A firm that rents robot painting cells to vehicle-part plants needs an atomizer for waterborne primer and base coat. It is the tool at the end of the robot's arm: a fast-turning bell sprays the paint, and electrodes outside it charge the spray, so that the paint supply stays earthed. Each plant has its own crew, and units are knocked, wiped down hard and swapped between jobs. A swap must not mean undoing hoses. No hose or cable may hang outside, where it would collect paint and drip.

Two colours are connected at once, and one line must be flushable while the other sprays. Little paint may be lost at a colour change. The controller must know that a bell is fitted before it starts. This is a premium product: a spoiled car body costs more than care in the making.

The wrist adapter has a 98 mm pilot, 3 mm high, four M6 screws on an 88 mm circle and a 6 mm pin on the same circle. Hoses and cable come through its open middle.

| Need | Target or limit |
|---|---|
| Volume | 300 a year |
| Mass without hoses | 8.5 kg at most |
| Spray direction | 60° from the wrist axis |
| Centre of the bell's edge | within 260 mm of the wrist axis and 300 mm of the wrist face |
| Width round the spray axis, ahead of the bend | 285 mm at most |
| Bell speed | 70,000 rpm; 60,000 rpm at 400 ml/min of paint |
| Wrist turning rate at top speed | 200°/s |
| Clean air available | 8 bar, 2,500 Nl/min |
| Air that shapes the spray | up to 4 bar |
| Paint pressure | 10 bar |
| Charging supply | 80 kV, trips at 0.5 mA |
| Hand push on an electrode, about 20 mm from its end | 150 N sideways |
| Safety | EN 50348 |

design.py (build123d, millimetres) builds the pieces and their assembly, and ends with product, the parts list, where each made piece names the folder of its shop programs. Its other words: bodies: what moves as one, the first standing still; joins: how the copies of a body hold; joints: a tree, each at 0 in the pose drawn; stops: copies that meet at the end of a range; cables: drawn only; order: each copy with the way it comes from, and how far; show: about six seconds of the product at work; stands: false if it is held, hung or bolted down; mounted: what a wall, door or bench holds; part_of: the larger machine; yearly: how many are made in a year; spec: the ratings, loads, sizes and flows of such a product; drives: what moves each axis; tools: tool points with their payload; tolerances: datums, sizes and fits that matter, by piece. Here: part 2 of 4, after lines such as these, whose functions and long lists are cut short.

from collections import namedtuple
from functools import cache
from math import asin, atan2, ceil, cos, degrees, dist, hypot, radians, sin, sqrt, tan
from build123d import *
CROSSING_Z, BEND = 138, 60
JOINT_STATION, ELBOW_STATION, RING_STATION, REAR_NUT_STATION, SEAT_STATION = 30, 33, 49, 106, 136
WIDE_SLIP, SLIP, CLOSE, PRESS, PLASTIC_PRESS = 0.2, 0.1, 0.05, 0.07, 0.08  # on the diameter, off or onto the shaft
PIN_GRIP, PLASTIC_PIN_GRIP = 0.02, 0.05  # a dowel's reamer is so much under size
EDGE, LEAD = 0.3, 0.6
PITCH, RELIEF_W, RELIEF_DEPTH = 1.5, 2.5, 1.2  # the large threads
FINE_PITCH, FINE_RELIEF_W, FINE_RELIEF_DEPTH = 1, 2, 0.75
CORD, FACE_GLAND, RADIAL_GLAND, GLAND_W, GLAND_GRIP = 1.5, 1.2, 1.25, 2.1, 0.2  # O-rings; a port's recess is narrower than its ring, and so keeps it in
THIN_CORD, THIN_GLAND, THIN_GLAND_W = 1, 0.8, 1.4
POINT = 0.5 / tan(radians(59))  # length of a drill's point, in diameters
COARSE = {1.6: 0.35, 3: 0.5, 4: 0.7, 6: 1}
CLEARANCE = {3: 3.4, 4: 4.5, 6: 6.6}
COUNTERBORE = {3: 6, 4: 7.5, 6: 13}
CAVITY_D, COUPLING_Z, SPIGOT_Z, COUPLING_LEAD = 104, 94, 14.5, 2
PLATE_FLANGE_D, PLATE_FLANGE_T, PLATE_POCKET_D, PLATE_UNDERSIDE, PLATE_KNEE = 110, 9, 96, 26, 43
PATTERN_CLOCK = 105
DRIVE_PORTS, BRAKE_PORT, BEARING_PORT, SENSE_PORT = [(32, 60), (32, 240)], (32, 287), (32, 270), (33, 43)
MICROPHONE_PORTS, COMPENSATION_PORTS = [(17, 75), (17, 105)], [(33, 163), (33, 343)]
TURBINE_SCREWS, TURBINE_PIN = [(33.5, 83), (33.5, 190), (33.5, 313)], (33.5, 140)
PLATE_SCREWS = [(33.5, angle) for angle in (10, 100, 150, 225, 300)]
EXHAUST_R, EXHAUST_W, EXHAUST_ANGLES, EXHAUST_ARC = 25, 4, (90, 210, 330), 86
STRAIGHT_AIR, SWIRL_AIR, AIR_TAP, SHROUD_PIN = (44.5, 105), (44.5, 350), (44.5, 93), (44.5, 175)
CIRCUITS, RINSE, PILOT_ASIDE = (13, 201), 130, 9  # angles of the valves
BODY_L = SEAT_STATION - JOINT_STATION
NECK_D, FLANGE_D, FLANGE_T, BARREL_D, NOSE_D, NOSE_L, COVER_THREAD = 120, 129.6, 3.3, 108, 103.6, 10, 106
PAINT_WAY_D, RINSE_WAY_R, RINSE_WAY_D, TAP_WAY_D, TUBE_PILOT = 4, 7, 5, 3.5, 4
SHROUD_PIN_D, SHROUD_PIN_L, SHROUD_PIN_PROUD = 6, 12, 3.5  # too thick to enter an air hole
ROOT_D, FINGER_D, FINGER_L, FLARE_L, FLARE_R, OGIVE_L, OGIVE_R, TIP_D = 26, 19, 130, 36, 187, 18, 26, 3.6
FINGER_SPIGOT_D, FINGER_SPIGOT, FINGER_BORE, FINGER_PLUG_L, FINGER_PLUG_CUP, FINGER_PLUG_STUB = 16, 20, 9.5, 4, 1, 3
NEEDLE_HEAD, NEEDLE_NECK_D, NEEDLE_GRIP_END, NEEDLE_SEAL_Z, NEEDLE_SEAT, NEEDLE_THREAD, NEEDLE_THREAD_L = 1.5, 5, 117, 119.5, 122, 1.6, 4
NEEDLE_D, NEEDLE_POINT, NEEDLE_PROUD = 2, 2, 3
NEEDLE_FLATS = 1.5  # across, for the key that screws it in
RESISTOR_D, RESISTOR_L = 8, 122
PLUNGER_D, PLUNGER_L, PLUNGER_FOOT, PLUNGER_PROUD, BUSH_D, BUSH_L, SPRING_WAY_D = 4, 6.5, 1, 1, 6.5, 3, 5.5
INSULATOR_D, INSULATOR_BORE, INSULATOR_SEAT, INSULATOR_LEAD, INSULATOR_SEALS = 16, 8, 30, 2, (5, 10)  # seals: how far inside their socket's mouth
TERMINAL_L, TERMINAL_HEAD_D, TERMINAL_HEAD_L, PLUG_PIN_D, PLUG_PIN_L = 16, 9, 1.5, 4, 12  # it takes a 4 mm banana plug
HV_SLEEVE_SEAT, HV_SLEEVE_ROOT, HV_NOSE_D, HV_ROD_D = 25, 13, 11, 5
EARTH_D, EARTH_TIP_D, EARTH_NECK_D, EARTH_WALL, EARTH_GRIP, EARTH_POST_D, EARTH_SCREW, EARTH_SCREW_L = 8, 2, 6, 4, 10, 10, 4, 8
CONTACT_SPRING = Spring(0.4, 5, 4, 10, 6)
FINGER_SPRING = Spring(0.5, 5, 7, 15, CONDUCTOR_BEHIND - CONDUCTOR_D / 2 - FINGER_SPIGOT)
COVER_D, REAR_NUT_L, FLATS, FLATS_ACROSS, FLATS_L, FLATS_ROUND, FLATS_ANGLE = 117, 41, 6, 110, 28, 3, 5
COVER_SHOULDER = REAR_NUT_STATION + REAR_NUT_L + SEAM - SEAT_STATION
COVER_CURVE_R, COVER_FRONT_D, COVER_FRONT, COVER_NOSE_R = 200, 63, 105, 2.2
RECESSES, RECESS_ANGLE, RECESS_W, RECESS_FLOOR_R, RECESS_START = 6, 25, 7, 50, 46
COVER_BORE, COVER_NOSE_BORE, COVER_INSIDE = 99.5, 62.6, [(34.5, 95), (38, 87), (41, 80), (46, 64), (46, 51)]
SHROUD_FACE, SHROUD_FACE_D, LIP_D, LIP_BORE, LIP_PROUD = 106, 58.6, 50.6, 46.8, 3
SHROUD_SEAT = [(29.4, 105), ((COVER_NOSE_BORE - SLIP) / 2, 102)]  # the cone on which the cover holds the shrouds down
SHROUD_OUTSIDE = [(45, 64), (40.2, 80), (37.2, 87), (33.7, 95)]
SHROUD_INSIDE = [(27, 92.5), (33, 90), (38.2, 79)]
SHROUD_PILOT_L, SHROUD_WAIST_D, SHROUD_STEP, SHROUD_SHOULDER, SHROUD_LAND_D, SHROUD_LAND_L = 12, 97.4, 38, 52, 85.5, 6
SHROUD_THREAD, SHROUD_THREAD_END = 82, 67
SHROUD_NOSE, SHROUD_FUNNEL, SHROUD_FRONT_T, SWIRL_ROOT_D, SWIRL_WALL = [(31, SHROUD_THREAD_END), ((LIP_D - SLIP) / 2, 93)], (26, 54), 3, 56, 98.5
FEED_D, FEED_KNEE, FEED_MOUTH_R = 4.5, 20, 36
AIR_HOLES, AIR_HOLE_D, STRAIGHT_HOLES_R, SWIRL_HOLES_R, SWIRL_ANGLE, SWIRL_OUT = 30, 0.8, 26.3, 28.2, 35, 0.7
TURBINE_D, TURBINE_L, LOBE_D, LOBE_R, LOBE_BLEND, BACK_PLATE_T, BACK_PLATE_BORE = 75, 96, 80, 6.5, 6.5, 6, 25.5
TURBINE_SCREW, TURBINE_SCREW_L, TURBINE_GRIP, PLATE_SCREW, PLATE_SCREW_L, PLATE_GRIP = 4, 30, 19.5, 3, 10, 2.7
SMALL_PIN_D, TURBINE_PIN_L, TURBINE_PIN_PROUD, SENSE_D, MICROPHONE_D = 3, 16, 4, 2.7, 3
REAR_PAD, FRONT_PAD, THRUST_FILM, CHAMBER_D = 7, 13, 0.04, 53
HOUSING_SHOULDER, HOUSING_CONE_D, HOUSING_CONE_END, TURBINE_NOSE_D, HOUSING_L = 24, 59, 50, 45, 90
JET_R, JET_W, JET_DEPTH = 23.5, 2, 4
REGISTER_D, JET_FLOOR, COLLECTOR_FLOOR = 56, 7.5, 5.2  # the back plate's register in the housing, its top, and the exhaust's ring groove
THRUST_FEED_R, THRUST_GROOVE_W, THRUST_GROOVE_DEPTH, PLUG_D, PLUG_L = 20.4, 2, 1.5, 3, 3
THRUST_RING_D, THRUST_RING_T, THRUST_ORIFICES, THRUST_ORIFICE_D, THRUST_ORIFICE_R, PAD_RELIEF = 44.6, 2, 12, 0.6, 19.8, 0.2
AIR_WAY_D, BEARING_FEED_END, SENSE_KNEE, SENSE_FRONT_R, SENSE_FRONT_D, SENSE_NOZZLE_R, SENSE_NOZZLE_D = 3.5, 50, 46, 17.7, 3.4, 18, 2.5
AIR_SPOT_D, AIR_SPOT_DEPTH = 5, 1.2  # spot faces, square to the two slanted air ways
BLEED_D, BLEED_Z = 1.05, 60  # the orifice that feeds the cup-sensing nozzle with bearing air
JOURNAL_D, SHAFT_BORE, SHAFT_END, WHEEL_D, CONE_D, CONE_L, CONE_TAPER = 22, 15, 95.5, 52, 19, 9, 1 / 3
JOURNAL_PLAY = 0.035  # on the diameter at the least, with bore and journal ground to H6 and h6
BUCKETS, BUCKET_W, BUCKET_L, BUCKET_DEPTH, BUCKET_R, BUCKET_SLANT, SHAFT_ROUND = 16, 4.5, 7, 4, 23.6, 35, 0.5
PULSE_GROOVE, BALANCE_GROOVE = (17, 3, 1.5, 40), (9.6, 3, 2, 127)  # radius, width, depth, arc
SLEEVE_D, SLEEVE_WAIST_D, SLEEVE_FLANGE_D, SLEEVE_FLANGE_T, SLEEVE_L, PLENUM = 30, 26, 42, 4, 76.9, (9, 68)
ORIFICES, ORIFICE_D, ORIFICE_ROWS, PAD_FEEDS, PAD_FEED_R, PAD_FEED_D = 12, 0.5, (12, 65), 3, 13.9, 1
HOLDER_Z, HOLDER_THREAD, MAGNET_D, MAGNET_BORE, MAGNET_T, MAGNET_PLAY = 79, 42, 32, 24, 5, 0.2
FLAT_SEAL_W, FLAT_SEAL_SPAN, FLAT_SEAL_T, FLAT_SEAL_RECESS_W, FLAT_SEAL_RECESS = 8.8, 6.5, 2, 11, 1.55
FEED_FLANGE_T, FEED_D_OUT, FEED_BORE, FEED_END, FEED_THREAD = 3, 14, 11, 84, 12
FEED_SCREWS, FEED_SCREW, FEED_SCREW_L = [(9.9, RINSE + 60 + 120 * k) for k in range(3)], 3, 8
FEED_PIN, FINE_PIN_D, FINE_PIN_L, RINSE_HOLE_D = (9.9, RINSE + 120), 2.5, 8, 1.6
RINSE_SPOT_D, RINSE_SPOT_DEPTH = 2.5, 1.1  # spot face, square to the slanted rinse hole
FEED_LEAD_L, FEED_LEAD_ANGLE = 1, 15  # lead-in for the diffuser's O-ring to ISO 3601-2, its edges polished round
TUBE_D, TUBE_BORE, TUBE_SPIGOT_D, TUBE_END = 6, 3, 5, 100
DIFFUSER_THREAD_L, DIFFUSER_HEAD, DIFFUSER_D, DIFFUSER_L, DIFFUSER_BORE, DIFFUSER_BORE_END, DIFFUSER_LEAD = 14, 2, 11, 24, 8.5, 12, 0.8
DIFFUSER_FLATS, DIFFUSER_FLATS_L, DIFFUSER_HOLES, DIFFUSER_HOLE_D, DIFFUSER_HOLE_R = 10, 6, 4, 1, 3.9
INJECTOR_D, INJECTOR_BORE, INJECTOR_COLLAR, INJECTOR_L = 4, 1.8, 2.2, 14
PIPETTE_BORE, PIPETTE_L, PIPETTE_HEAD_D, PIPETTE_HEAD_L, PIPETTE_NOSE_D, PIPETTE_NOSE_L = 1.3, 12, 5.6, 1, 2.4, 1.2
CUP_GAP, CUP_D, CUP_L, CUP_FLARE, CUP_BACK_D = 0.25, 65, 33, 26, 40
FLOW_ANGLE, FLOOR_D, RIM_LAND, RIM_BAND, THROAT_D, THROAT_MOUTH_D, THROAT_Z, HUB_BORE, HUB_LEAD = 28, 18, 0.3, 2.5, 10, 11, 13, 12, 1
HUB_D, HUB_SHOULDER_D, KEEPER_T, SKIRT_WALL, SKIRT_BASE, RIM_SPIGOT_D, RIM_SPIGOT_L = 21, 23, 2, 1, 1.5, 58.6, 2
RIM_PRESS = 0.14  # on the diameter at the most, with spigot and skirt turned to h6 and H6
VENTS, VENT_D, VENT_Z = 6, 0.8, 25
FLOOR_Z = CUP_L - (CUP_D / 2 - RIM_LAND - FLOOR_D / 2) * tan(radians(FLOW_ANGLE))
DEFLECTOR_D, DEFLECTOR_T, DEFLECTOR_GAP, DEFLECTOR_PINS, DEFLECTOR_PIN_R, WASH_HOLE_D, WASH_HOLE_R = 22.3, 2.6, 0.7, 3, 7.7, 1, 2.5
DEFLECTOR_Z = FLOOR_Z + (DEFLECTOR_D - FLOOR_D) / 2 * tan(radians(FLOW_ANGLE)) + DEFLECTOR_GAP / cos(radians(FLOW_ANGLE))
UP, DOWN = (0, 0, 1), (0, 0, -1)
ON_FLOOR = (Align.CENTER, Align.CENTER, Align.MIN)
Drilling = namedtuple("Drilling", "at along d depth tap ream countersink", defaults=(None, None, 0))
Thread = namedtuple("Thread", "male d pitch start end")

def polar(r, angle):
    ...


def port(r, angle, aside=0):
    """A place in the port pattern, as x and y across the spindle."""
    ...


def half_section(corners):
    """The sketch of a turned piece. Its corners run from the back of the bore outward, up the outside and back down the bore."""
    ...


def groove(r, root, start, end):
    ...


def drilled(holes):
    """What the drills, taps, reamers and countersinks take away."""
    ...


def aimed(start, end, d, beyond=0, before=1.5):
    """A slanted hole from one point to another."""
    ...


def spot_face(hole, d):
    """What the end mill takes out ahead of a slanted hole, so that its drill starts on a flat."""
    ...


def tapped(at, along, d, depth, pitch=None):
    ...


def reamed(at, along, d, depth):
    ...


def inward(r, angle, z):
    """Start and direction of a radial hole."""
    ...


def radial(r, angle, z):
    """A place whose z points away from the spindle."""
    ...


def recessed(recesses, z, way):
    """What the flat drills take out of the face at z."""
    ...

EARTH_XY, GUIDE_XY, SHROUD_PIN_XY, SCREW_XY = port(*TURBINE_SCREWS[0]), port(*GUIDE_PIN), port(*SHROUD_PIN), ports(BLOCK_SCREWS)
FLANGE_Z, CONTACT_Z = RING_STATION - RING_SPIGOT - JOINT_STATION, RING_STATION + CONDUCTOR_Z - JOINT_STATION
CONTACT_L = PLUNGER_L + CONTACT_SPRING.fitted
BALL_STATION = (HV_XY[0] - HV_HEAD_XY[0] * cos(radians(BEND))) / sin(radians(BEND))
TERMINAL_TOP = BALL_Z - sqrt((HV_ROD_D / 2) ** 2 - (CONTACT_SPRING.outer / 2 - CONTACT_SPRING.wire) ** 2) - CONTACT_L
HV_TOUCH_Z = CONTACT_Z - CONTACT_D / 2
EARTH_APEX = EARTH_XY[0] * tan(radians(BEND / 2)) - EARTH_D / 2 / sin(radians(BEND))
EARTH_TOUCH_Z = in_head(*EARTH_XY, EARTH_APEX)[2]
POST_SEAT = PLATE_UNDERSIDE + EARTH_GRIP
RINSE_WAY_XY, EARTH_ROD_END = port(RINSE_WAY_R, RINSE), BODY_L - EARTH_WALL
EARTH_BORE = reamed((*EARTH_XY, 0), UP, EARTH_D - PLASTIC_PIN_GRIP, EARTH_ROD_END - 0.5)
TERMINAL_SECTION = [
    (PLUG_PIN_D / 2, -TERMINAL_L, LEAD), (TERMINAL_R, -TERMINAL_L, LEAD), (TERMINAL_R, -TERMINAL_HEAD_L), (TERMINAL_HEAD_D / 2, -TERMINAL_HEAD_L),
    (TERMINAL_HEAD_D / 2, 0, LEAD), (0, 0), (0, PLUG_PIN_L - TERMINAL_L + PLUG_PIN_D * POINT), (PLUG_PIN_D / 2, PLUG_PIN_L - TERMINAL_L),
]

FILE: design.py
def make_terminal():
    with BuildPart() as terminal:
        revolve(half_section(TERMINAL_SECTION), Axis.Z)
    return terminal.part


INSULATOR_R = (INSULATOR_D - WIDE_SLIP) / 2


def insulator_glands(mouth):
    return [corner for z in INSULATOR_SEALS for corner in groove(INSULATOR_R, INSULATOR_D / 2 - RADIAL_GLAND, mouth + z - GLAND_W / 2, mouth + z + GLAND_W / 2)]


# The tube is welded into the coupling plate, takes the generator's cable up to the terminal, and plugs into a well in the elbow.
INSULATOR_FOOT, INSULATOR_TOP = COUPLING_Z - INSULATOR_SEAT, TERMINAL_TOP - TERMINAL_HEAD_L
INSULATOR_SECTION = [
    (INSULATOR_BORE / 2, INSULATOR_FOOT, LEAD), (INSULATOR_D / 2, INSULATOR_FOOT, 1), (INSULATOR_D / 2, COUPLING_Z - 1), (INSULATOR_R, COUPLING_Z),
    *insulator_glands(COUPLING_Z), (INSULATOR_R, INSULATOR_TOP, INSULATOR_LEAD), (INSULATOR_BORE / 2, INSULATOR_TOP),
]


def make_insulating_tube():
    with BuildPart() as tube:
        revolve(half_section(INSULATOR_SECTION), Axis.Z)
    return tube.part


# The sleeve is welded into the elbow, bridges the neck's joint and plugs into the ring's key. Its heights are those of the valve body.
HV_SLEEVE_END, HV_NOSE_R = HV_TOUCH_Z - PLUNGER_PROUD, (HV_NOSE_D - WIDE_SLIP) / 2
HV_SLEEVE_SECTION = [
    (SPRING_WAY_D / 2, -HV_SLEEVE_SEAT), (INSULATOR_D / 2, -HV_SLEEVE_SEAT, 1), (INSULATOR_D / 2, -1), (INSULATOR_R, 0), *insulator_glands(FLANGE_Z - 1),
    (INSULATOR_R, FLANGE_Z + HV_SLEEVE_ROOT, 1), (HV_NOSE_R, FLANGE_Z + HV_SLEEVE_ROOT), (HV_NOSE_R, HV_SLEEVE_END, 1), (BUSH_D / 2, HV_SLEEVE_END),
    (BUSH_D / 2, HV_SLEEVE_END - BUSH_L), (SPRING_WAY_D / 2, HV_SLEEVE_END - BUSH_L),
]
HV_ROD_Z = BALL_STATION - JOINT_STATION + HV_ROD_D / 2
HV_ROD_L = HV_TOUCH_Z - CONTACT_L - HV_ROD_Z
HV_ROD_SECTION = [(0, 0), (HV_ROD_D / 2, 0, LEAD), (HV_ROD_D / 2, HV_ROD_L, 0.2), (0, HV_ROD_L)]


def make_high_voltage_sleeve():
    with BuildPart() as sleeve:
        revolve(half_section(HV_SLEEVE_SECTION), Axis.Z)
    return sleeve.part


def make_high_voltage_rod():
    with BuildPart() as rod:
        revolve(half_section(HV_ROD_SECTION), Axis.Z)
    return rod.part


# ---- Earth path: one turbine screw goes into the rod, which also clocks the valve body on the elbow; the post's plunger bears on it, and the earth lead is screwed to the post
EARTH_TIP_Z, EARTH_CONE_Z = (EARTH_APEX - JOINT_STATION + d / 2 / tan(radians(90 - BEND)) for d in (EARTH_TIP_D, EARTH_D))
# The rod's shoulder seats in its bore's cone. Its neck, like the two inserts, lies flush with the turbine's seat, so that the turbine screws clamp metal on metal
EARTH_RIM_Z, EARTH_NECK_Z = (EARTH_BORE.depth + (EARTH_BORE.d - d) * POINT for d in (EARTH_D, EARTH_NECK_D))
EARTH_ROD_SECTION = [
    (0, EARTH_TIP_Z), (EARTH_TIP_D / 2, EARTH_TIP_Z), (EARTH_D / 2, EARTH_CONE_Z), (EARTH_D / 2, EARTH_RIM_Z, EDGE), (EARTH_NECK_D / 2, EARTH_NECK_Z), (EARTH_NECK_D / 2, BODY_L, 0.2), (0, BODY_L),
]
EARTH_ROD_HOLE = tapped((0, 0, BODY_L), DOWN, TURBINE_SCREW, TURBINE_SCREW_L - TURBINE_GRIP + 1.5)
POST_FOOT, POST_TOP, POST_FLOOR, POST_BUSH_D = PLATE_UNDERSIDE - 1, EARTH_TOUCH_Z - PLUNGER_PROUD, EARTH_TOUCH_Z - CONTACT_L, BUSH_D + CLOSE
EARTH_POST_SECTION = [
    (0, POST_FOOT), (EARTH_D / 2, POST_FOOT, EDGE), (EARTH_D / 2, POST_SEAT), (EARTH_POST_D / 2, POST_SEAT, EDGE), (EARTH_POST_D / 2, POST_TOP, 1), (POST_BUSH_D / 2, POST_TOP),
    (POST_BUSH_D / 2, POST_TOP - BUSH_L), (SPRING_WAY_D / 2, POST_TOP - BUSH_L), (SPRING_WAY_D / 2, POST_FLOOR), (0, POST_FLOOR),
]
EARTH_POST_HOLE = tapped((0, 0, POST_FOOT), UP, EARTH_SCREW, EARTH_SCREW_L + 0.5)


def make_earth_rod():
    with BuildPart() as rod:
        revolve(half_section(EARTH_ROD_SECTION), Axis.Z)
        add(drilled([EARTH_ROD_HOLE]), mode=Mode.SUBTRACT)
    return rod.part


def make_earth_post():
    with BuildPart() as post:
        revolve(half_section(EARTH_POST_SECTION), Axis.Z)
        add(drilled([EARTH_POST_HOLE]), mode=Mode.SUBTRACT)
    return post.part


def make_spring(spring):
    with BuildPart() as coil:
        with BuildSketch():
            Circle(spring.outer / 2)
            Circle(spring.outer / 2 - spring.wire, mode=Mode.SUBTRACT)
        extrude(amount=spring.fitted)
    return coil.part


def make_finger_spring():
    return make_spring(FINGER_SPRING)


def make_contact_spring():
    return make_spring(CONTACT_SPRING)


# ---- Finger: a sealed holder closes its tip and takes the needle from the front; a plug closes its root and shuts the resistor and its spring in
FINGER_SPRING_Z = FINGER_PLUG_L - FINGER_PLUG_CUP - FINGER_SPIGOT
RESISTOR_Z = FINGER_SPRING_Z + CONTACT_SPRING.fitted
HOLDER_HEAD_Z = RESISTOR_Z + RESISTOR_L
FINGER_BORE_END = HOLDER_HEAD_Z + NEEDLE_HEAD
FINGER_SECTION = [
    (0, -FINGER_SPIGOT), (FINGER_SPIGOT_D / 2, -FINGER_SPIGOT, 1), (FINGER_SPIGOT_D / 2, 0),
    (ROOT_D / 2, 0), (FINGER_D / 2, FLARE_L, 0, -FLARE_R), (FINGER_D / 2, FINGER_L - OGIVE_L), (TIP_D / 2, FINGER_L, 0, OGIVE_R), (0, FINGER_L),
]
FINGER_HOLES = [
    Drilling((0, 0, -FINGER_SPIGOT), UP, FINGER_BORE, FINGER_SPIGOT + FINGER_BORE_END),
    Drilling((0, 0, FINGER_BORE_END), UP, NEEDLE_NECK_D, NEEDLE_SEAT - FINGER_BORE_END + 0.5),
    Drilling((0, 0, FINGER_L), DOWN, NEEDLE_D + CLOSE, FINGER_L - NEEDLE_SEAT),
]


def make_finger():
    with BuildPart() as finger:
        revolve(half_section(FINGER_SECTION), Axis.Z)
        add(drilled(FINGER_HOLES), mode=Mode.SUBTRACT)
    return finger.part


FINGER_PLUG_R, STUB_R = (FINGER_BORE + PLASTIC_PRESS) / 2, FINGER_SPRING.outer / 2 - FINGER_SPRING.wire
FINGER_PLUG_SECTION = [  # its stub carries the spring that bears on the conductor
    (0, -FINGER_PLUG_STUB), (STUB_R, -FINGER_PLUG_STUB, LEAD), (STUB_R, 0), (FINGER_PLUG_R, 0, EDGE), (FINGER_PLUG_R, FINGER_PLUG_L, LEAD),
    (SPRING_WAY_D / 2, FINGER_PLUG_L), (SPRING_WAY_D / 2, FINGER_PLUG_L - FINGER_PLUG_CUP), (0, FINGER_PLUG_L - FINGER_PLUG_CUP),
]


def make_finger_plug():
    with BuildPart() as plug:
        revolve(half_section(FINGER_PLUG_SECTION), Axis.Z)
    return plug.part


GRIP_R, NEEDLE_NOSE_R = (NEEDLE_NECK_D + PLASTIC_PRESS) / 2, (NEEDLE_NECK_D - SLIP) / 2
NEEDLE_HOLDER_SECTION = [
    (0, HOLDER_HEAD_Z), (RESISTOR_D / 2, HOLDER_HEAD_Z, EDGE), *((r, FINGER_BORE_END + (FINGER_BORE - 2 * r) * POINT) for r in (RESISTOR_D / 2, GRIP_R)),
    (GRIP_R, NEEDLE_GRIP_END), (NEEDLE_NOSE_R, NEEDLE_GRIP_END + EDGE),
    *groove(NEEDLE_NOSE_R, NEEDLE_NECK_D / 2 - THIN_GLAND, NEEDLE_SEAL_Z - THIN_GLAND_W / 2, NEEDLE_SEAL_Z + THIN_GLAND_W / 2), (NEEDLE_NOSE_R, NEEDLE_SEAT, EDGE), (0, NEEDLE_SEAT),
]
NEEDLE_HOLE = tapped((0, 0, NEEDLE_SEAT), DOWN, NEEDLE_THREAD, NEEDLE_THREAD_L + 0.8)


def make_needle_holder():
    with BuildPart() as holder:
        revolve(half_section(NEEDLE_HOLDER_SECTION), Axis.Z)
        add(drilled([NEEDLE_HOLE]), mode=Mode.SUBTRACT)
    return holder.part


NEEDLE_L = FINGER_L + NEEDLE_PROUD - NEEDLE_SEAT
NEEDLE_SCREW = Thread(True, NEEDLE_THREAD, COARSE[NEEDLE_THREAD], -NEEDLE_THREAD_L, -1)
NEEDLE_SECTION = [
    (0, -NEEDLE_THREAD_L), (NEEDLE_THREAD / 2, -NEEDLE_THREAD_L, 0.2), *groove(NEEDLE_THREAD / 2, NEEDLE_THREAD / 2 - 0.22, NEEDLE_SCREW.end, 0)[:3],
    (NEEDLE_D / 2, 0), (NEEDLE_D / 2, NEEDLE_L - NEEDLE_POINT), (0.1, NEEDLE_L), (0, NEEDLE_L),
]


def make_needle():
    with BuildPart() as needle:
        revolve(half_section(NEEDLE_SECTION), Axis.Z)
        with Locations(*((side * (NEEDLE_FLATS + NEEDLE_D) / 2, 0, NEEDLE_L - NEEDLE_PROUD) for side in (-1, 1))):
            Box(NEEDLE_D, NEEDLE_D, NEEDLE_PROUD, align=ON_FLOOR, mode=Mode.SUBTRACT)
    return needle.part


# ---- Rear nut: screws onto the valve body, down onto the charge ring's liner, and takes the cover in the same thread
REAR_NUT_THREAD = Thread(False, COVER_THREAD, PITCH, REAR_NUT_L, 0)
REAR_NUT_SECTION = [(COVER_THREAD / 2, 0, EDGE), (COVER_D / 2, 0, EDGE), (COVER_D / 2, REAR_NUT_L, EDGE), (COVER_THREAD / 2, REAR_NUT_L, EDGE)]
FLAT_ANGLES = [FLATS_ANGLE + 360 / FLATS * k for k in range(FLATS)]


def make_rear_nut():
    with BuildPart() as nut:
        revolve(half_section(REAR_NUT_SECTION), Axis.Z)
        with BuildSketch(*(Plane.XZ.rotated((0, 0, angle)) for angle in FLAT_ANGLES)):
            with Locations((FLATS_ACROSS / 2, REAR_NUT_L - FLATS_L)):
                RectangleRounded(4 * FLATS_ROUND, 2 * FLATS_L, FLATS_ROUND, align=Align.MIN)
        extrude(amount=COVER_D / 4, both=True, mode=Mode.SUBTRACT)
    return nut.part


# ---- Outer cover: its inner cone holds the pair of shrouds against the valve body, and its wall closes the swirl air's chamber
COVER_BACK, COVER_TIP = 0.8, SHROUD_FACE + 0.2
COVER_SCREW = Thread(True, COVER_THREAD, PITCH, COVER_BACK, COVER_SHOULDER - RELIEF_W)
COVER_SECTION = [
    (COVER_BORE / 2, COVER_BACK, LEAD), (COVER_THREAD / 2, COVER_BACK, 1), (COVER_THREAD / 2, COVER_SCREW.end), (COVER_THREAD / 2 - RELIEF_DEPTH, COVER_SCREW.end),
    (COVER_THREAD / 2 - RELIEF_DEPTH, COVER_SHOULDER), (COVER_D / 2, COVER_SHOULDER), (COVER_FRONT_D / 2, COVER_FRONT, 0, COVER_CURVE_R),
    (SHROUD_SEAT[0][0] + 0.2, COVER_TIP, 0, COVER_NOSE_R), (SHROUD_SEAT[0][0], COVER_TIP), *SHROUD_SEAT,
    (COVER_NOSE_BORE / 2, SHROUD_SEAT[1][1] - SLIP), (COVER_NOSE_BORE / 2, SWIRL_WALL), *COVER_INSIDE, (COVER_BORE / 2, SHROUD_STEP + 3),
]
RECESS_ANGLES = [RECESS_ANGLE + 360 / RECESSES * k for k in range(RECESSES)]
RECESS_L = 26  # it runs out of the curve before this


def make_outer_cover():
    with BuildPart() as cover:
        revolve(half_section(COVER_SECTION), Axis.Z)
        with BuildSketch(*(radial(RECESS_FLOOR_R, angle, RECESS_START + RECESS_L / 2) for angle in RECESS_ANGLES)):
            SlotOverall(RECESS_L, RECESS_W)
        extrude(amount=COVER_D / 2 - RECESS_FLOOR_R, mode=Mode.SUBTRACT)
    return cover.part


# ---- Inner shroud: leads the straight air into the outer shroud, and the swirl air under the cover. The two are screwed together, against the straight air's thrust of 1.5 kN.
PILOT_R_SHROUD, LAND_R = (COVER_BORE - WIDE_SLIP) / 2, (SHROUD_LAND_D - WIDE_SLIP) / 2
LAND_END, LIP_END = SHROUD_SHOULDER + SHROUD_LAND_L, SHROUD_FACE + LIP_PROUD
SHROUD_SEALS = [(COVER_BORE, SHROUD_PILOT_L / 2), (SHROUD_LAND_D, SHROUD_SHOULDER + SHROUD_LAND_L / 2)]  # bore and height
NOSE_SEALS = [(LIP_D, SHROUD_FACE - SHROUD_FRONT_T / 2 + 0.2), (COVER_NOSE_BORE, (SWIRL_WALL + SHROUD_SEAT[1][1]) / 2)]
REAR_GLAND, FRONT_GLAND = (groove((d - WIDE_SLIP) / 2, d / 2 - RADIAL_GLAND, z - GLAND_W / 2, z + GLAND_W / 2) for d, z in SHROUD_SEALS)
LIP_GLAND, NOSE_GLAND = (groove((d - SLIP) / 2, d / 2 - THIN_GLAND, z - THIN_GLAND_W / 2, z + THIN_GLAND_W / 2) for d, z in NOSE_SEALS)
INNER_SHROUD_SCREW = Thread(True, SHROUD_THREAD, FINE_PITCH, SHROUD_THREAD_END, LAND_END + FINE_RELIEF_W)
INNER_SHROUD_SECTION = [
    (LOBE_D / 2 + SLIP, 0, EDGE), (PILOT_R_SHROUD, 0, EDGE), *REAR_GLAND, (PILOT_R_SHROUD, SHROUD_PILOT_L - 2), (SHROUD_WAIST_D / 2, SHROUD_PILOT_L),
    (SHROUD_WAIST_D / 2, SHROUD_STEP, LEAD), (SHROUD_OUTSIDE[0][0], SHROUD_STEP), (SHROUD_OUTSIDE[0][0], SHROUD_SHOULDER), (LAND_R, SHROUD_SHOULDER), *FRONT_GLAND, (LAND_R, LAND_END, LEAD),
    (SHROUD_THREAD / 2, LAND_END), (SHROUD_THREAD / 2, SHROUD_THREAD_END, 0.7),
    *SHROUD_NOSE, *LIP_GLAND, (SHROUD_NOSE[-1][0], LIP_END, LEAD), (LIP_BORE / 2, LIP_END), (LIP_BORE / 2, SHROUD_FUNNEL[1]), (LOBE_D / 2 + SLIP, SHROUD_FUNNEL[0]),
]
INNER_SHROUD_HOLES = [
    Drilling((*port(*STRAIGHT_AIR), 0), UP, 5, FEED_KNEE + 2),
    aimed((*port(FEED_MOUTH_R, STRAIGHT_AIR[1]), SHROUD_THREAD_END), (*port(*STRAIGHT_AIR), FEED_KNEE), FEED_D),
    Drilling((*port(*SWIRL_AIR), 0), UP, 5, SHROUD_STEP + 5),
    Drilling((*SHROUD_PIN_XY, 0), UP, SHROUD_PIN_D + SLIP, SHROUD_PIN_PROUD + 0.5, countersink=SHROUD_PIN_D + 1),
]


def make_inner_shroud():
    with BuildPart() as shroud:
        revolve(half_section(INNER_SHROUD_SECTION), Axis.Z)
        add(drilled(INNER_SHROUD_HOLES), mode=Mode.SUBTRACT)
    return shroud.part


# ---- Outer shroud: an inner ring of straight holes, and an outer ring of slanted ones from the groove under the cover. It is plastic, so that no unearthed metal gathers charge.
STRAIGHT_WALL = SHROUD_FACE - SHROUD_FRONT_T
OUTER_SHROUD_SCREW = Thread(False, SHROUD_THREAD, FINE_PITCH, LAND_END + FINE_RELIEF_W + 0.5, SHROUD_THREAD_END + 0.5)
SHROUD_RELIEF_END = OUTER_SHROUD_SCREW.end + FINE_RELIEF_W
OUTER_SHROUD_SECTION = [
    (SHROUD_LAND_D / 2, SHROUD_SHOULDER, LEAD), (SHROUD_OUTSIDE[0][0], SHROUD_SHOULDER, EDGE), *SHROUD_OUTSIDE, (SWIRL_ROOT_D / 2, SHROUD_OUTSIDE[-1][1]), (SWIRL_ROOT_D / 2, SWIRL_WALL),
    (SHROUD_SEAT[1][0], SWIRL_WALL), *NOSE_GLAND, *SHROUD_SEAT[::-1], (SHROUD_FACE_D / 2, SHROUD_FACE), (LIP_D / 2, SHROUD_FACE), (LIP_D / 2, STRAIGHT_WALL, EDGE),
    (SHROUD_INSIDE[0][0], STRAIGHT_WALL), *SHROUD_INSIDE, (SHROUD_THREAD / 2 - FINE_PITCH, SHROUD_RELIEF_END), (SHROUD_THREAD / 2 + 0.2, SHROUD_RELIEF_END),
    (SHROUD_THREAD / 2 + 0.2, OUTER_SHROUD_SCREW.end), (SHROUD_THREAD / 2, OUTER_SHROUD_SCREW.end), (SHROUD_THREAD / 2, OUTER_SHROUD_SCREW.start, 0.2), (SHROUD_LAND_D / 2, OUTER_SHROUD_SCREW.start),
]
SWIRL_TURN = degrees(atan2((SHROUD_FACE - SWIRL_WALL) * tan(radians(SWIRL_ANGLE)), SWIRL_HOLES_R))
OUTER_SHROUD_HOLES = [
    *(Drilling((*polar(STRAIGHT_HOLES_R, 360 / AIR_HOLES * k), SHROUD_FACE), DOWN, AIR_HOLE_D, SHROUD_FRONT_T + 0.3) for k in range(AIR_HOLES)),
    *(aimed((*polar(SWIRL_HOLES_R, a), SHROUD_FACE), (*polar(SWIRL_HOLES_R + SWIRL_OUT, a + SWIRL_TURN), SWIRL_WALL), AIR_HOLE_D, 0.5, 0.5)
      for a in (360 / AIR_HOLES * (k + 0.5) for k in range(AIR_HOLES))),
]


def make_outer_shroud():
    with BuildPart() as shroud:
        revolve(half_section(OUTER_SHROUD_SECTION), Axis.Z)
        add(drilled(OUTER_SHROUD_HOLES), mode=Mode.SUBTRACT)
    return shroud.part


# ---- Turbine back plate: ports, exhaust slots, and the plenum under the thrust ring
# Its register is the floor of the jets and lifts them to the buckets; a ring groove behind the wheel leads every bucket's air to the slots
THRUST_SEAT, PAD_RIM = REAR_PAD - THRUST_RING_T, REAR_PAD - PAD_RELIEF
REGISTER_R, COLLECTOR_R = (REGISTER_D - CLOSE) / 2, EXHAUST_R + EXHAUST_W / 2
BACK_PLATE_SECTION = [
    (BACK_PLATE_BORE / 2, 0, EDGE), (TURBINE_D / 2, 0, EDGE), (TURBINE_D / 2, BACK_PLATE_T, EDGE), (REGISTER_R, BACK_PLATE_T), (REGISTER_R, JET_FLOOR, EDGE),
    (COLLECTOR_R, JET_FLOOR), (COLLECTOR_R, PAD_RIM), (THRUST_RING_D / 2, PAD_RIM), (THRUST_RING_D / 2, THRUST_SEAT), (BACK_PLATE_BORE / 2, THRUST_SEAT),
]
TURBINE_PORTS = [
    *((p, 6) for p in DRIVE_PORTS), (BRAKE_PORT, 5), (BEARING_PORT, 4), (SENSE_PORT, SENSE_D), *((p, MICROPHONE_D) for p in MICROPHONE_PORTS), *((p, 5) for p in COMPENSATION_PORTS),
]
BACK_PLATE_RECESSES = [(port(*p), COUNTERBORE[PLATE_SCREW], BACK_PLATE_T - PLATE_GRIP) for p in PLATE_SCREWS]  # flat-bottomed, from the back: place, diameter, depth
PLUG_ANGLE = PATTERN_CLOCK - BEARING_PORT[1]
BACK_PLATE_HOLES = [
    *(Drilling((*port(*p), 0), UP, d, REAR_PAD + 0.5) for p, d in TURBINE_PORTS),
    *(Drilling((*port(*p), 0), UP, CLEARANCE[PLATE_SCREW], REAR_PAD) for p in PLATE_SCREWS),
    *(Drilling((*port(*p), 0), UP, TURBINE_SCREW + 0.2, REAR_PAD) for p in TURBINE_SCREWS),
    reamed((*port(*TURBINE_PIN), 0), UP, SMALL_PIN_D - PIN_GRIP, REAR_PAD),
    Drilling(*inward(TURBINE_D / 2, PLUG_ANGLE, BACK_PLATE_T / 2), PLUG_D - COARSE[PLUG_D], TURBINE_D / 2 - THRUST_FEED_R + 0.6, tap=(PLUG_D, COARSE[PLUG_D], PLUG_L + 0.4)),
]

def make_back_plate():
    with BuildPart() as plate:
        revolve(half_section(BACK_PLATE_SECTION), Axis.Z)
        with BuildSketch(Plane.XY.offset(PAD_RIM)):
            Circle(COLLECTOR_R)
            Circle(COLLECTOR_R - EXHAUST_W, mode=Mode.SUBTRACT)
        extrude(amount=COLLECTOR_FLOOR - PAD_RIM, mode=Mode.SUBTRACT)
        with BuildSketch():
            for angle in EXHAUST_ANGLES:
                SlotArc(Edge.make_circle(EXHAUST_R, start_angle=-EXHAUST_ARC / 2, end_angle=EXHAUST_ARC / 2).rotate(Axis.Z, PATTERN_CLOCK - angle), EXHAUST_W)
        extrude(amount=REAR_PAD, mode=Mode.SUBTRACT)
        with BuildSketch(Plane.XY.offset(THRUST_SEAT)):
            Circle(THRUST_FEED_R + THRUST_GROOVE_W / 2)
            Circle(THRUST_FEED_R - THRUST_GROOVE_W / 2, mode=Mode.SUBTRACT)
        extrude(amount=-THRUST_GROOVE_DEPTH, mode=Mode.SUBTRACT)
        add(recessed(BACK_PLATE_RECESSES, 0, UP), mode=Mode.SUBTRACT)
        add(drilled(BACK_PLATE_HOLES), mode=Mode.SUBTRACT)
    return plate.part


# ---- Thrust ring: its orifices float the wheel against the magnet's pull; its thickness is ground to suit, which sets the film
THRUST_RING_R = (THRUST_RING_D - CLOSE) / 2
THRUST_RING_SECTION = [(BACK_PLATE_BORE / 2, 0), (THRUST_RING_R, 0, EDGE), (THRUST_RING_R, THRUST_RING_T), (BACK_PLATE_BORE / 2, THRUST_RING_T)]
THRUST_RING_HOLES = [
    Drilling((*xy, -EDGE), UP, d, THRUST_RING_T + 2 * EDGE)
    for xy, d in [*((port(THRUST_ORIFICE_R, 360 / THRUST_ORIFICES * k), THRUST_ORIFICE_D) for k in range(THRUST_ORIFICES)), *((port(*p), MICROPHONE_D) for p in MICROPHONE_PORTS)]
]


def make_thrust_ring():
    with BuildPart() as ring:
        revolve(half_section(THRUST_RING_SECTION), Axis.Z)
        add(drilled(THRUST_RING_HOLES), mode=Mode.SUBTRACT)
    return ring.part


# ---- Turbine housing: two drive jets and a brake jet in its back face, three lobes for the fixing screws
SLEEVE_SEAT = FRONT_PAD + SLEEVE_FLANGE_T
HOUSING_THREAD = Thread(True, HOLDER_THREAD, FINE_PITCH, HOUSING_L, HOLDER_Z + FINE_RELIEF_W)
HOUSING_SECTION = [
    (REGISTER_D / 2, BACK_PLATE_T, EDGE), (LOBE_D / 2, BACK_PLATE_T), (LOBE_D / 2, HOUSING_SHOULDER), (HOUSING_CONE_D / 2, HOUSING_SHOULDER), (TURBINE_NOSE_D / 2, HOUSING_CONE_END),
    (TURBINE_NOSE_D / 2, HOLDER_Z), (HOLDER_THREAD / 2 - FINE_RELIEF_DEPTH, HOLDER_Z), (HOLDER_THREAD / 2 - FINE_RELIEF_DEPTH, HOUSING_THREAD.end), (HOLDER_THREAD / 2, HOUSING_THREAD.end),
    (HOLDER_THREAD / 2, HOUSING_L, 0.7), (SLEEVE_D / 2, HOUSING_L), (SLEEVE_D / 2, SLEEVE_SEAT, LEAD), (SLEEVE_FLANGE_D / 2 + 0.3, SLEEVE_SEAT), (SLEEVE_FLANGE_D / 2 + 0.3, FRONT_PAD + 0.2), (CHAMBER_D / 2, FRONT_PAD + 0.2),
    (CHAMBER_D / 2, JET_FLOOR + SLIP), (REGISTER_D / 2, JET_FLOOR + SLIP),
]
JET_POCKETS = [(port(*p), d, JET_DEPTH) for p, d in TURBINE_PORTS[:3]]
JETS = [(port(r, angle), port(JET_R, angle + way * (90 - degrees(asin(JET_R / r))))) for (r, angle), way in zip([*DRIVE_PORTS, BRAKE_PORT], (1, 1, -1))]
SCREW_SEATS = [(port(*p), COUNTERBORE[TURBINE_SCREW], HOUSING_SHOULDER - TURBINE_GRIP) for p in TURBINE_SCREWS]
SCREW_GLANDS = [(port(*p), TURBINE_SCREW + 2.5 * THIN_CORD, THIN_GLAND) for p in TURBINE_SCREWS]  # their O-rings keep the fixing screws captive
SENSE_FRONT_XY, BLEED_ANGLE = port(SENSE_FRONT_R, SENSE_PORT[1]), PATTERN_CLOCK - SENSE_PORT[1]
BLEED_MOUTH = inward(TURBINE_NOSE_D / 2, BLEED_ANGLE, BLEED_Z)
AIR_WAYS = [  # bearing air and cup-sensing air
    aimed((*port(BEARING_PORT[0] + 0.4, BEARING_PORT[1]), BACK_PLATE_T), (*port(SLEEVE_D / 2 - 0.5, BEARING_PORT[1]), BEARING_FEED_END), AIR_WAY_D, -1, -AIR_SPOT_DEPTH),
    aimed((*port(*SENSE_PORT), BACK_PLATE_T), (*SENSE_FRONT_XY, SENSE_KNEE), AIR_WAY_D, 1, -AIR_SPOT_DEPTH),
]
HOUSING_HOLES = [
    *(Drilling((*port(*p), BACK_PLATE_T), UP, d, HOUSING_SHOULDER - BACK_PLATE_T + 0.3) for p, d in TURBINE_PORTS[-2:]),
    *(Drilling((*port(*p), BACK_PLATE_T), UP, CLEARANCE[TURBINE_SCREW], TURBINE_GRIP - BACK_PLATE_T + 0.3) for p in TURBINE_SCREWS),
    *(tapped((*port(*p), BACK_PLATE_T), UP, PLATE_SCREW, PLATE_SCREW_L - PLATE_GRIP + 1) for p in PLATE_SCREWS),
    Drilling((*port(*TURBINE_PIN), BACK_PLATE_T), UP, SMALL_PIN_D + SLIP, TURBINE_PIN_L - TURBINE_PIN_PROUD - BACK_PLATE_T + 0.5),
    *AIR_WAYS,
    Drilling((*SENSE_FRONT_XY, HOUSING_L), DOWN, SENSE_FRONT_D, HOUSING_L - SENSE_KNEE),
    # A plugged cross hole, and beyond it the orifice from the sleeve's plenum into the cup-sensing way.
    tapped(*BLEED_MOUTH, PLUG_D, PLUG_L + 1.2),
    Drilling(*BLEED_MOUTH, BLEED_D, (TURBINE_NOSE_D - SLEEVE_D) / 2 + 0.3),
]


def lobed_outline():
    with BuildSketch() as lobes:
        Circle(TURBINE_D / 2)
        with Locations(*(port(*p) for p in TURBINE_SCREWS)):
            Circle(LOBE_R - CLOSE)
        fillet([v for v in lobes.vertices() if abs(hypot(v.X, v.Y) - TURBINE_D / 2) < 1e-4 and min(dist((v.X, v.Y), port(*p)) for p in TURBINE_SCREWS) < LOBE_R], LOBE_BLEND)
    return lobes.sketch


def make_turbine_housing():
    with BuildPart() as housing:
        revolve(half_section(HOUSING_SECTION), Axis.Z)
        extrude(lobed_outline(), HOUSING_L, mode=Mode.INTERSECT)
        with BuildSketch(Plane.XY.offset(BACK_PLATE_T)):
            for (start, end), (xy, d, depth) in zip(JETS, JET_POCKETS):
                SlotCenterPoint(((start[0] + end[0]) / 2, (start[1] + end[1]) / 2), end, JET_W)
                with Locations(xy):
                    Circle(d / 2)
        extrude(amount=JET_DEPTH, mode=Mode.SUBTRACT)
        add(recessed(SCREW_SEATS, HOUSING_SHOULDER, DOWN), mode=Mode.SUBTRACT)
        add(recessed(SCREW_GLANDS, BACK_PLATE_T, UP), mode=Mode.SUBTRACT)
        add([spot_face(hole, AIR_SPOT_D) for hole in AIR_WAYS], mode=Mode.SUBTRACT)
        add(drilled(HOUSING_HOLES), mode=Mode.SUBTRACT)
    return housing.part


# ---- Bearing sleeve: bonded, so that its ground bore keeps its size; its waist is the plenum for two rows of journal orifices and for the front thrust pad
# At 6 bar and half its film it bears 2.2 N m of tilt, which lets the wrist swing the spindle at 250 deg/s at 70,000 rpm, and at 390 deg/s at 45,000.
SLEEVE_R, SLEEVE_GLAND = (SLEEVE_D - CLOSE) / 2, HOUSING_L + MAGNET_PLAY - FACE_GLAND - FRONT_PAD
SLEEVE_SECTION = [
    (JOURNAL_D / 2, 0, LEAD), (SLEEVE_FLANGE_D / 2, 0, EDGE), (SLEEVE_FLANGE_D / 2, SLEEVE_FLANGE_T, EDGE), (SLEEVE_R, SLEEVE_FLANGE_T),
    *groove(SLEEVE_R, SLEEVE_WAIST_D / 2, *PLENUM), (SLEEVE_R, SLEEVE_GLAND, EDGE), (SLEEVE_WAIST_D / 2, SLEEVE_GLAND), (SLEEVE_WAIST_D / 2, SLEEVE_L),
    (JOURNAL_D / 2, SLEEVE_L, EDGE),
]
SLEEVE_HOLES = [
    *(Drilling(*inward(SLEEVE_WAIST_D / 2, 360 / ORIFICES * (k + 0.5), z), ORIFICE_D, (SLEEVE_WAIST_D - JOURNAL_D) / 2 + 0.3) for z in ORIFICE_ROWS for k in range(ORIFICES)),
    *(Drilling((*polar(PAD_FEED_R, 360 / PAD_FEEDS * k), -EDGE), UP, PAD_FEED_D, PLENUM[0] + 2 * EDGE) for k in range(PAD_FEEDS)),
]


def make_bearing_sleeve():
    with BuildPart() as sleeve:
        revolve(half_section(SLEEVE_SECTION), Axis.Z)
        add(drilled(SLEEVE_HOLES), mode=Mode.SUBTRACT)
    return sleeve.part


# ---- Turbine shaft: the wheel is also the thrust runner; the balance groove offsets the microphone's pulse groove
# Its balancing planes are the wheel's rim and the nose ahead of the sleeve. Its cone is ground to a gauge, within GAP_BAND of its place from the wheel's front face.
SHAFT_Z = REAR_PAD + THRUST_FILM
WHEEL_T, SHAFT_L, SHAFT_R = FRONT_PAD - REAR_PAD - 2 * THRUST_FILM, SHAFT_END - SHAFT_Z, (JOURNAL_D - JOURNAL_PLAY) / 2
CONE_DEPTH = (CONE_D - SHAFT_BORE) / CONE_TAPER
SHAFT_SECTION = [
    (SHAFT_BORE / 2, 0), (WHEEL_D / 2, 0, EDGE), (WHEEL_D / 2, WHEEL_T, EDGE), (SHAFT_R + SHAFT_ROUND, WHEEL_T), (SHAFT_R, WHEEL_T + SHAFT_ROUND, 0, -SHAFT_ROUND),
    (SHAFT_R, SHAFT_L, EDGE), (CONE_D / 2, SHAFT_L, LEAD), (SHAFT_BORE / 2, SHAFT_L - CONE_DEPTH),
]
WHEEL_GROOVES = [(*PULSE_GROOVE, 0), (*BALANCE_GROOVE, 180)]


def make_turbine_shaft():
    with BuildPart() as bucket:
        with BuildSketch():
            SlotCenterPoint(polar(BUCKET_L / 2, BUCKET_SLANT), (0, 0), BUCKET_W)
        extrude(amount=BUCKET_DEPTH)
        fillet(bucket.edges().group_by(Axis.Z)[-1], SHAFT_ROUND)
    with BuildPart() as shaft:
        revolve(half_section(SHAFT_SECTION), Axis.Z)
        with PolarLocations(BUCKET_R, BUCKETS):
            add(bucket.part, mode=Mode.SUBTRACT)
        for r, width, depth, arc, angle in WHEEL_GROOVES:
            with BuildSketch():
                SlotArc(Edge.make_circle(r, start_angle=-arc / 2, end_angle=arc / 2).rotate(Axis.Z, angle), width)
            extrude(amount=depth, mode=Mode.SUBTRACT)
            fillet(shaft.edges(Select.LAST).group_by(Axis.Z)[-1], SHAFT_ROUND)
    return shaft.part


# ---- Magnet holder: the cup-sensing air leaves its face and is dammed by the cup's keeper
HOLDER_L, MAGNET_Z = TURBINE_L - HOLDER_Z, HOUSING_L - HOLDER_Z
MAGNET_FLOOR = MAGNET_Z + MAGNET_PLAY + MAGNET_T + CLOSE
HOLDER_SCREW = Thread(False, HOLDER_THREAD, FINE_PITCH, 0, MAGNET_Z - 1)
HOLDER_SECTION = [
    (HOLDER_THREAD / 2, 0, 0.2), (TURBINE_NOSE_D / 2, 0), (TURBINE_NOSE_D / 2, HOLDER_L, LEAD), (JOURNAL_D / 2 + 0.5, HOLDER_L), (JOURNAL_D / 2 + 0.5, MAGNET_FLOOR),
    ((MAGNET_D + SLIP) / 2, MAGNET_FLOOR), ((MAGNET_D + SLIP) / 2, MAGNET_Z + 1.5, EDGE), (HOLDER_THREAD / 2 + 0.2, MAGNET_Z + 1.5),
    (HOLDER_THREAD / 2 + 0.2, HOLDER_SCREW.end), (HOLDER_THREAD / 2, HOLDER_SCREW.end),
]
HOLDER_HOLES = [Drilling((*port(SENSE_NOZZLE_R, SENSE_PORT[1]), HOLDER_L), DOWN, SENSE_NOZZLE_D, HOLDER_L - MAGNET_Z - 1.2)]


def make_magnet_holder():
    with BuildPart() as holder:
        revolve(half_section(HOLDER_SECTION), Axis.Z)
        add(drilled(HOLDER_HOLES), mode=Mode.SUBTRACT)
    return holder.part


# ---- Injector holder: its flange stands on the valve body round the flat seal; paint runs in the central tube, rinse in the ring round it
FEED_FLANGE_D, FEED_FLOOR = BACK_PLATE_BORE - SLIP, FEED_FLANGE_T + 0.5
DIFFUSER_SEAL_D = FEED_THREAD - 2 * FINE_RELIEF_DEPTH
FEED_MOUTH_D = DIFFUSER_SEAL_D + 2 * THIN_GLAND
FEED_LEAD_R, FEED_MOUTH_L = FEED_MOUTH_D / 2 + FEED_LEAD_L * tan(radians(FEED_LEAD_ANGLE)), FEED_LEAD_L + FINE_RELIEF_W
FEED_SCREW_THREAD = Thread(False, FEED_THREAD, FINE_PITCH, FEED_END - FEED_MOUTH_L, FEED_END - DIFFUSER_THREAD_L - 2)
FEED_SECTION = [
    ((TUBE_SPIGOT_D + CLOSE) / 2, 0), (FEED_FLANGE_D / 2, 0, EDGE), (FEED_FLANGE_D / 2, FEED_FLANGE_T, EDGE), (FEED_D_OUT / 2, FEED_FLANGE_T), (FEED_D_OUT / 2, FEED_END, EDGE),
    (FEED_LEAD_R, FEED_END), (FEED_MOUTH_D / 2, FEED_END - FEED_LEAD_L), (FEED_MOUTH_D / 2, FEED_SCREW_THREAD.start), (FEED_THREAD / 2, FEED_SCREW_THREAD.start), (FEED_THREAD / 2, FEED_SCREW_THREAD.end),
    (FEED_BORE / 2, FEED_SCREW_THREAD.end), (FEED_BORE / 2, FEED_FLOOR), ((TUBE_SPIGOT_D + CLOSE) / 2, FEED_FLOOR),
]
RINSE_HOLE = aimed((*RINSE_WAY_XY, 0), (*port(FEED_BORE / 2 - 1, RINSE), FEED_FLOOR), RINSE_HOLE_D, 0.6, -RINSE_SPOT_DEPTH)
FEED_HOLES = [
    *(Drilling((*port(*p), 0), UP, CLEARANCE[FEED_SCREW], FEED_FLANGE_T + 0.3) for p in FEED_SCREWS),
    reamed((*port(*FEED_PIN), 0), UP, FINE_PIN_D - PIN_GRIP, FEED_FLANGE_T),
    RINSE_HOLE,
]


def make_injector_holder():
    with BuildPart() as holder:
        revolve(half_section(FEED_SECTION), Axis.Z)
        add(spot_face(RINSE_HOLE, RINSE_SPOT_D), mode=Mode.SUBTRACT)
        add(drilled(FEED_HOLES), mode=Mode.SUBTRACT)
    return holder.part


FLAT_SEAL_HOLES = [((0, 0), TUBE_SPIGOT_D + SLIP), ((RINSE_WAY_R, 0), PIPETTE_NOSE_D + SLIP)]


def make_flat_seal():
    with BuildPart() as seal:
        with BuildSketch():
            SlotCenterPoint((FLAT_SEAL_SPAN / 2, 0), (0, 0), FLAT_SEAL_W)
            for xy, d in FLAT_SEAL_HOLES:
                with Locations(xy):
                    Circle(d / 2, mode=Mode.SUBTRACT)
        extrude(amount=FLAT_SEAL_T)
    return seal.part


# The tube's shoulder stands on the holder's floor and so sets the squeeze of the O-ring at its tip; a flush laser weld under the flange parts paint from rinse
TUBE_SECTION = [
    (TUBE_BORE / 2, -TUBE_PILOT), (TUBE_SPIGOT_D / 2, -TUBE_PILOT, EDGE), (TUBE_SPIGOT_D / 2, FEED_FLOOR), (TUBE_D / 2, FEED_FLOOR), (TUBE_D / 2, TUBE_END, 0.2), (TUBE_BORE / 2, TUBE_END),
]


def make_paint_tube():
    with BuildPart() as tube:
        revolve(half_section(TUBE_SECTION), Axis.Z)
    return tube.part


INJECTOR_Z = TUBE_END + FACE_GLAND
INJECTOR_SEAT = INJECTOR_Z + INJECTOR_COLLAR - FEED_END
DIFFUSER_SCREW = Thread(True, FEED_THREAD, FINE_PITCH, -DIFFUSER_THREAD_L, -FEED_MOUTH_L)
DIFFUSER_SECTION = [  # the O-ring lies in the thread's relief, and a land under the head keeps it behind the holder's lead-in
    (DIFFUSER_BORE / 2, -DIFFUSER_THREAD_L), (FEED_THREAD / 2, -DIFFUSER_THREAD_L, 0.7), *groove(FEED_THREAD / 2, DIFFUSER_SEAL_D / 2, -FEED_MOUTH_L, -FEED_LEAD_L), (FEED_THREAD / 2, 0),
    (FEED_D_OUT / 2, 0), (FEED_D_OUT / 2, DIFFUSER_HEAD, EDGE), (DIFFUSER_D / 2, DIFFUSER_HEAD), (DIFFUSER_D / 2, DIFFUSER_L, DIFFUSER_LEAD), (INJECTOR_D / 2, DIFFUSER_L), (INJECTOR_D / 2, INJECTOR_SEAT),
    ((TUBE_D + SLIP) / 2, INJECTOR_SEAT), ((TUBE_D + SLIP) / 2, DIFFUSER_BORE_END), (DIFFUSER_BORE / 2, DIFFUSER_BORE_END),
]
DIFFUSER_DRILLINGS = [Drilling((*polar(DIFFUSER_HOLE_R, 360 / DIFFUSER_HOLES * (k + 0.5)), DIFFUSER_L), DOWN, DIFFUSER_HOLE_D, DIFFUSER_L - DIFFUSER_BORE_END + 0.3) for k in range(DIFFUSER_HOLES)]


def make_diffuser():
    with BuildPart() as diffuser:
        revolve(half_section(DIFFUSER_SECTION), Axis.Z)
        with Locations(*((side * (DIFFUSER_FLATS + DIFFUSER_D) / 2, 0, DIFFUSER_L - DIFFUSER_FLATS_L) for side in (-1, 1))):
            Box(DIFFUSER_D, DIFFUSER_D, DIFFUSER_FLATS_L, align=ON_FLOOR, mode=Mode.SUBTRACT)
        add(drilled(DIFFUSER_DRILLINGS), mode=Mode.SUBTRACT)
    return diffuser.part


INJECTOR_SECTION = [
    (INJECTOR_BORE / 2, 0), (TUBE_D / 2, 0, 0.2), (TUBE_D / 2, INJECTOR_COLLAR), ((INJECTOR_D - CLOSE) / 2, INJECTOR_COLLAR),
    ((INJECTOR_D - CLOSE) / 2, INJECTOR_L, LEAD), (INJECTOR_BORE / 2, INJECTOR_L),
]


def make_injector():
    with BuildPart() as injector:
        revolve(half_section(INJECTOR_SECTION), Axis.Z)
    return injector.part


PIPETTE_R = (RINSE_WAY_D + PLASTIC_PRESS) / 2
PIPETTE_SECTION = [  # its head is shut in under the flat seal, and its nose keeps the seal's hole in place
    (PIPETTE_BORE / 2, -PIPETTE_L), (PIPETTE_R, -PIPETTE_L, EDGE), (PIPETTE_R, -PIPETTE_HEAD_L), (PIPETTE_HEAD_D / 2, -PIPETTE_HEAD_L), (PIPETTE_HEAD_D / 2, 0),
    (PIPETTE_NOSE_D / 2, 0), (PIPETTE_NOSE_D / 2, PIPETTE_NOSE_L), (PIPETTE_BORE / 2, PIPETTE_NOSE_L),
]


def make_pipette():
    with BuildPart() as pipette:
        revolve(half_section(PIPETTE_SECTION), Axis.Z)
    return pipette.part


# ---- Bell cup: hollow, with a skirt and a steel keeper for the magnet. Its throat passes the rinse jets and widens forward, so that nothing is flung back into the shaft.
# The skirt is pressed on at hub and rim, tighter than it outgrows the cup at full speed. The balancing planes are the keeper's rim and the band behind the cup's edge.
# That edge atomizes the paint, and is left sharp.
# Skirt and keeper squeeze the hub, so its cone is finished with them on, to a gauge, within GAP_BAND of its place from the keeper's face
def cup_wall(z, inset=0):
    return CUP_D / 2 - (CUP_L - z) * tan(radians(CUP_FLARE)) - inset, z


CONE_MOUTH = SHAFT_END - TURBINE_L - CUP_GAP
HUB_END, SKIRT_TOP, HUB_SHOULDER = CONE_MOUTH - CONE_L + 0.5, CUP_L - RIM_BAND, KEEPER_T + SKIRT_BASE
SPIGOT_R = (RIM_SPIGOT_D + RIM_PRESS) / 2
CUP_SECTION = [
    (HUB_BORE / 2, HUB_END, HUB_LEAD), ((CONE_D + (HUB_END - CONE_MOUTH) * CONE_TAPER) / 2, HUB_END, EDGE), ((CONE_D - CONE_MOUTH * CONE_TAPER) / 2, 0),
    ((HUB_D + PRESS) / 2, 0, EDGE), ((HUB_D + PRESS) / 2, HUB_SHOULDER), (HUB_SHOULDER_D / 2, HUB_SHOULDER), (HUB_SHOULDER_D / 2, FLOOR_Z - 1),
    (SPIGOT_R, SKIRT_TOP - RIM_SPIGOT_L), (SPIGOT_R, SKIRT_TOP), cup_wall(SKIRT_TOP), (CUP_D / 2, CUP_L), (CUP_D / 2 - RIM_LAND, CUP_L),
    (FLOOR_D / 2, FLOOR_Z), (THROAT_MOUTH_D / 2, FLOOR_Z), (THROAT_D / 2, THROAT_Z), (HUB_BORE / 2, THROAT_Z),
]
# The three pin holes are reamed through deflector and cup together, in a jig that centres the deflector and sets its gap; the two then stay a pair
PIN_XY = [polar(DEFLECTOR_PIN_R, 360 / DEFLECTOR_PINS * k) for k in range(DEFLECTOR_PINS)]
PIN_Z = DEFLECTOR_Z + DEFLECTOR_T - FINE_PIN_L
CUP_HOLES = [reamed((*xy, FLOOR_Z), DOWN, FINE_PIN_D - PIN_GRIP, FLOOR_Z - PIN_Z) for xy in PIN_XY]


def make_bell_cup():
    with BuildPart() as cup:
        revolve(half_section(CUP_SECTION), Axis.Z)
        add(drilled(CUP_HOLES), mode=Mode.SUBTRACT)
    return cup.part


SKIRT_KNEE = CUP_L - (CUP_D - CUP_BACK_D) / 2 / tan(radians(CUP_FLARE))
SKIRT_SECTION = [
    (HUB_D / 2, KEEPER_T), (CUP_BACK_D / 2, KEEPER_T), (CUP_BACK_D / 2, SKIRT_KNEE), cup_wall(SKIRT_TOP), (RIM_SPIGOT_D / 2, SKIRT_TOP, 0.2),
    (RIM_SPIGOT_D / 2, SKIRT_TOP - RIM_SPIGOT_L - 0.3), cup_wall(SKIRT_KNEE, SKIRT_WALL), (CUP_BACK_D / 2 - SKIRT_WALL, HUB_SHOULDER), (HUB_D / 2, HUB_SHOULDER, EDGE),
]
SKIRT_VENTS = [
    aimed((*polar(cup_wall(VENT_Z)[0], a), VENT_Z), (*polar(cup_wall(VENT_Z)[0] - 2 * cos(radians(CUP_FLARE)), a), VENT_Z + 2 * sin(radians(CUP_FLARE))), VENT_D, -0.6, 0.2)
    for a in (360 / VENTS * k + 15 for k in range(VENTS))
]


def make_cup_skirt():
    with BuildPart() as skirt:
        revolve(half_section(SKIRT_SECTION), Axis.Z)
        add(drilled(SKIRT_VENTS), mode=Mode.SUBTRACT)
    return skirt.part


KEEPER_SECTION = [(HUB_D / 2, 0), (CUP_BACK_D / 2, 0, EDGE), (CUP_BACK_D / 2, KEEPER_T), (HUB_D / 2, KEEPER_T, EDGE)]


def make_keeper():
    with BuildPart() as keeper:
        revolve(half_section(KEEPER_SECTION), Axis.Z)
    return keeper.part


DEFLECTOR_SECTION = [(0, 0), (DEFLECTOR_D / 2, 0), (DEFLECTOR_D / 2, DEFLECTOR_T - 1.5), (DEFLECTOR_D / 2 - 1.5, DEFLECTOR_T, 0, 1.5), (0, DEFLECTOR_T)]
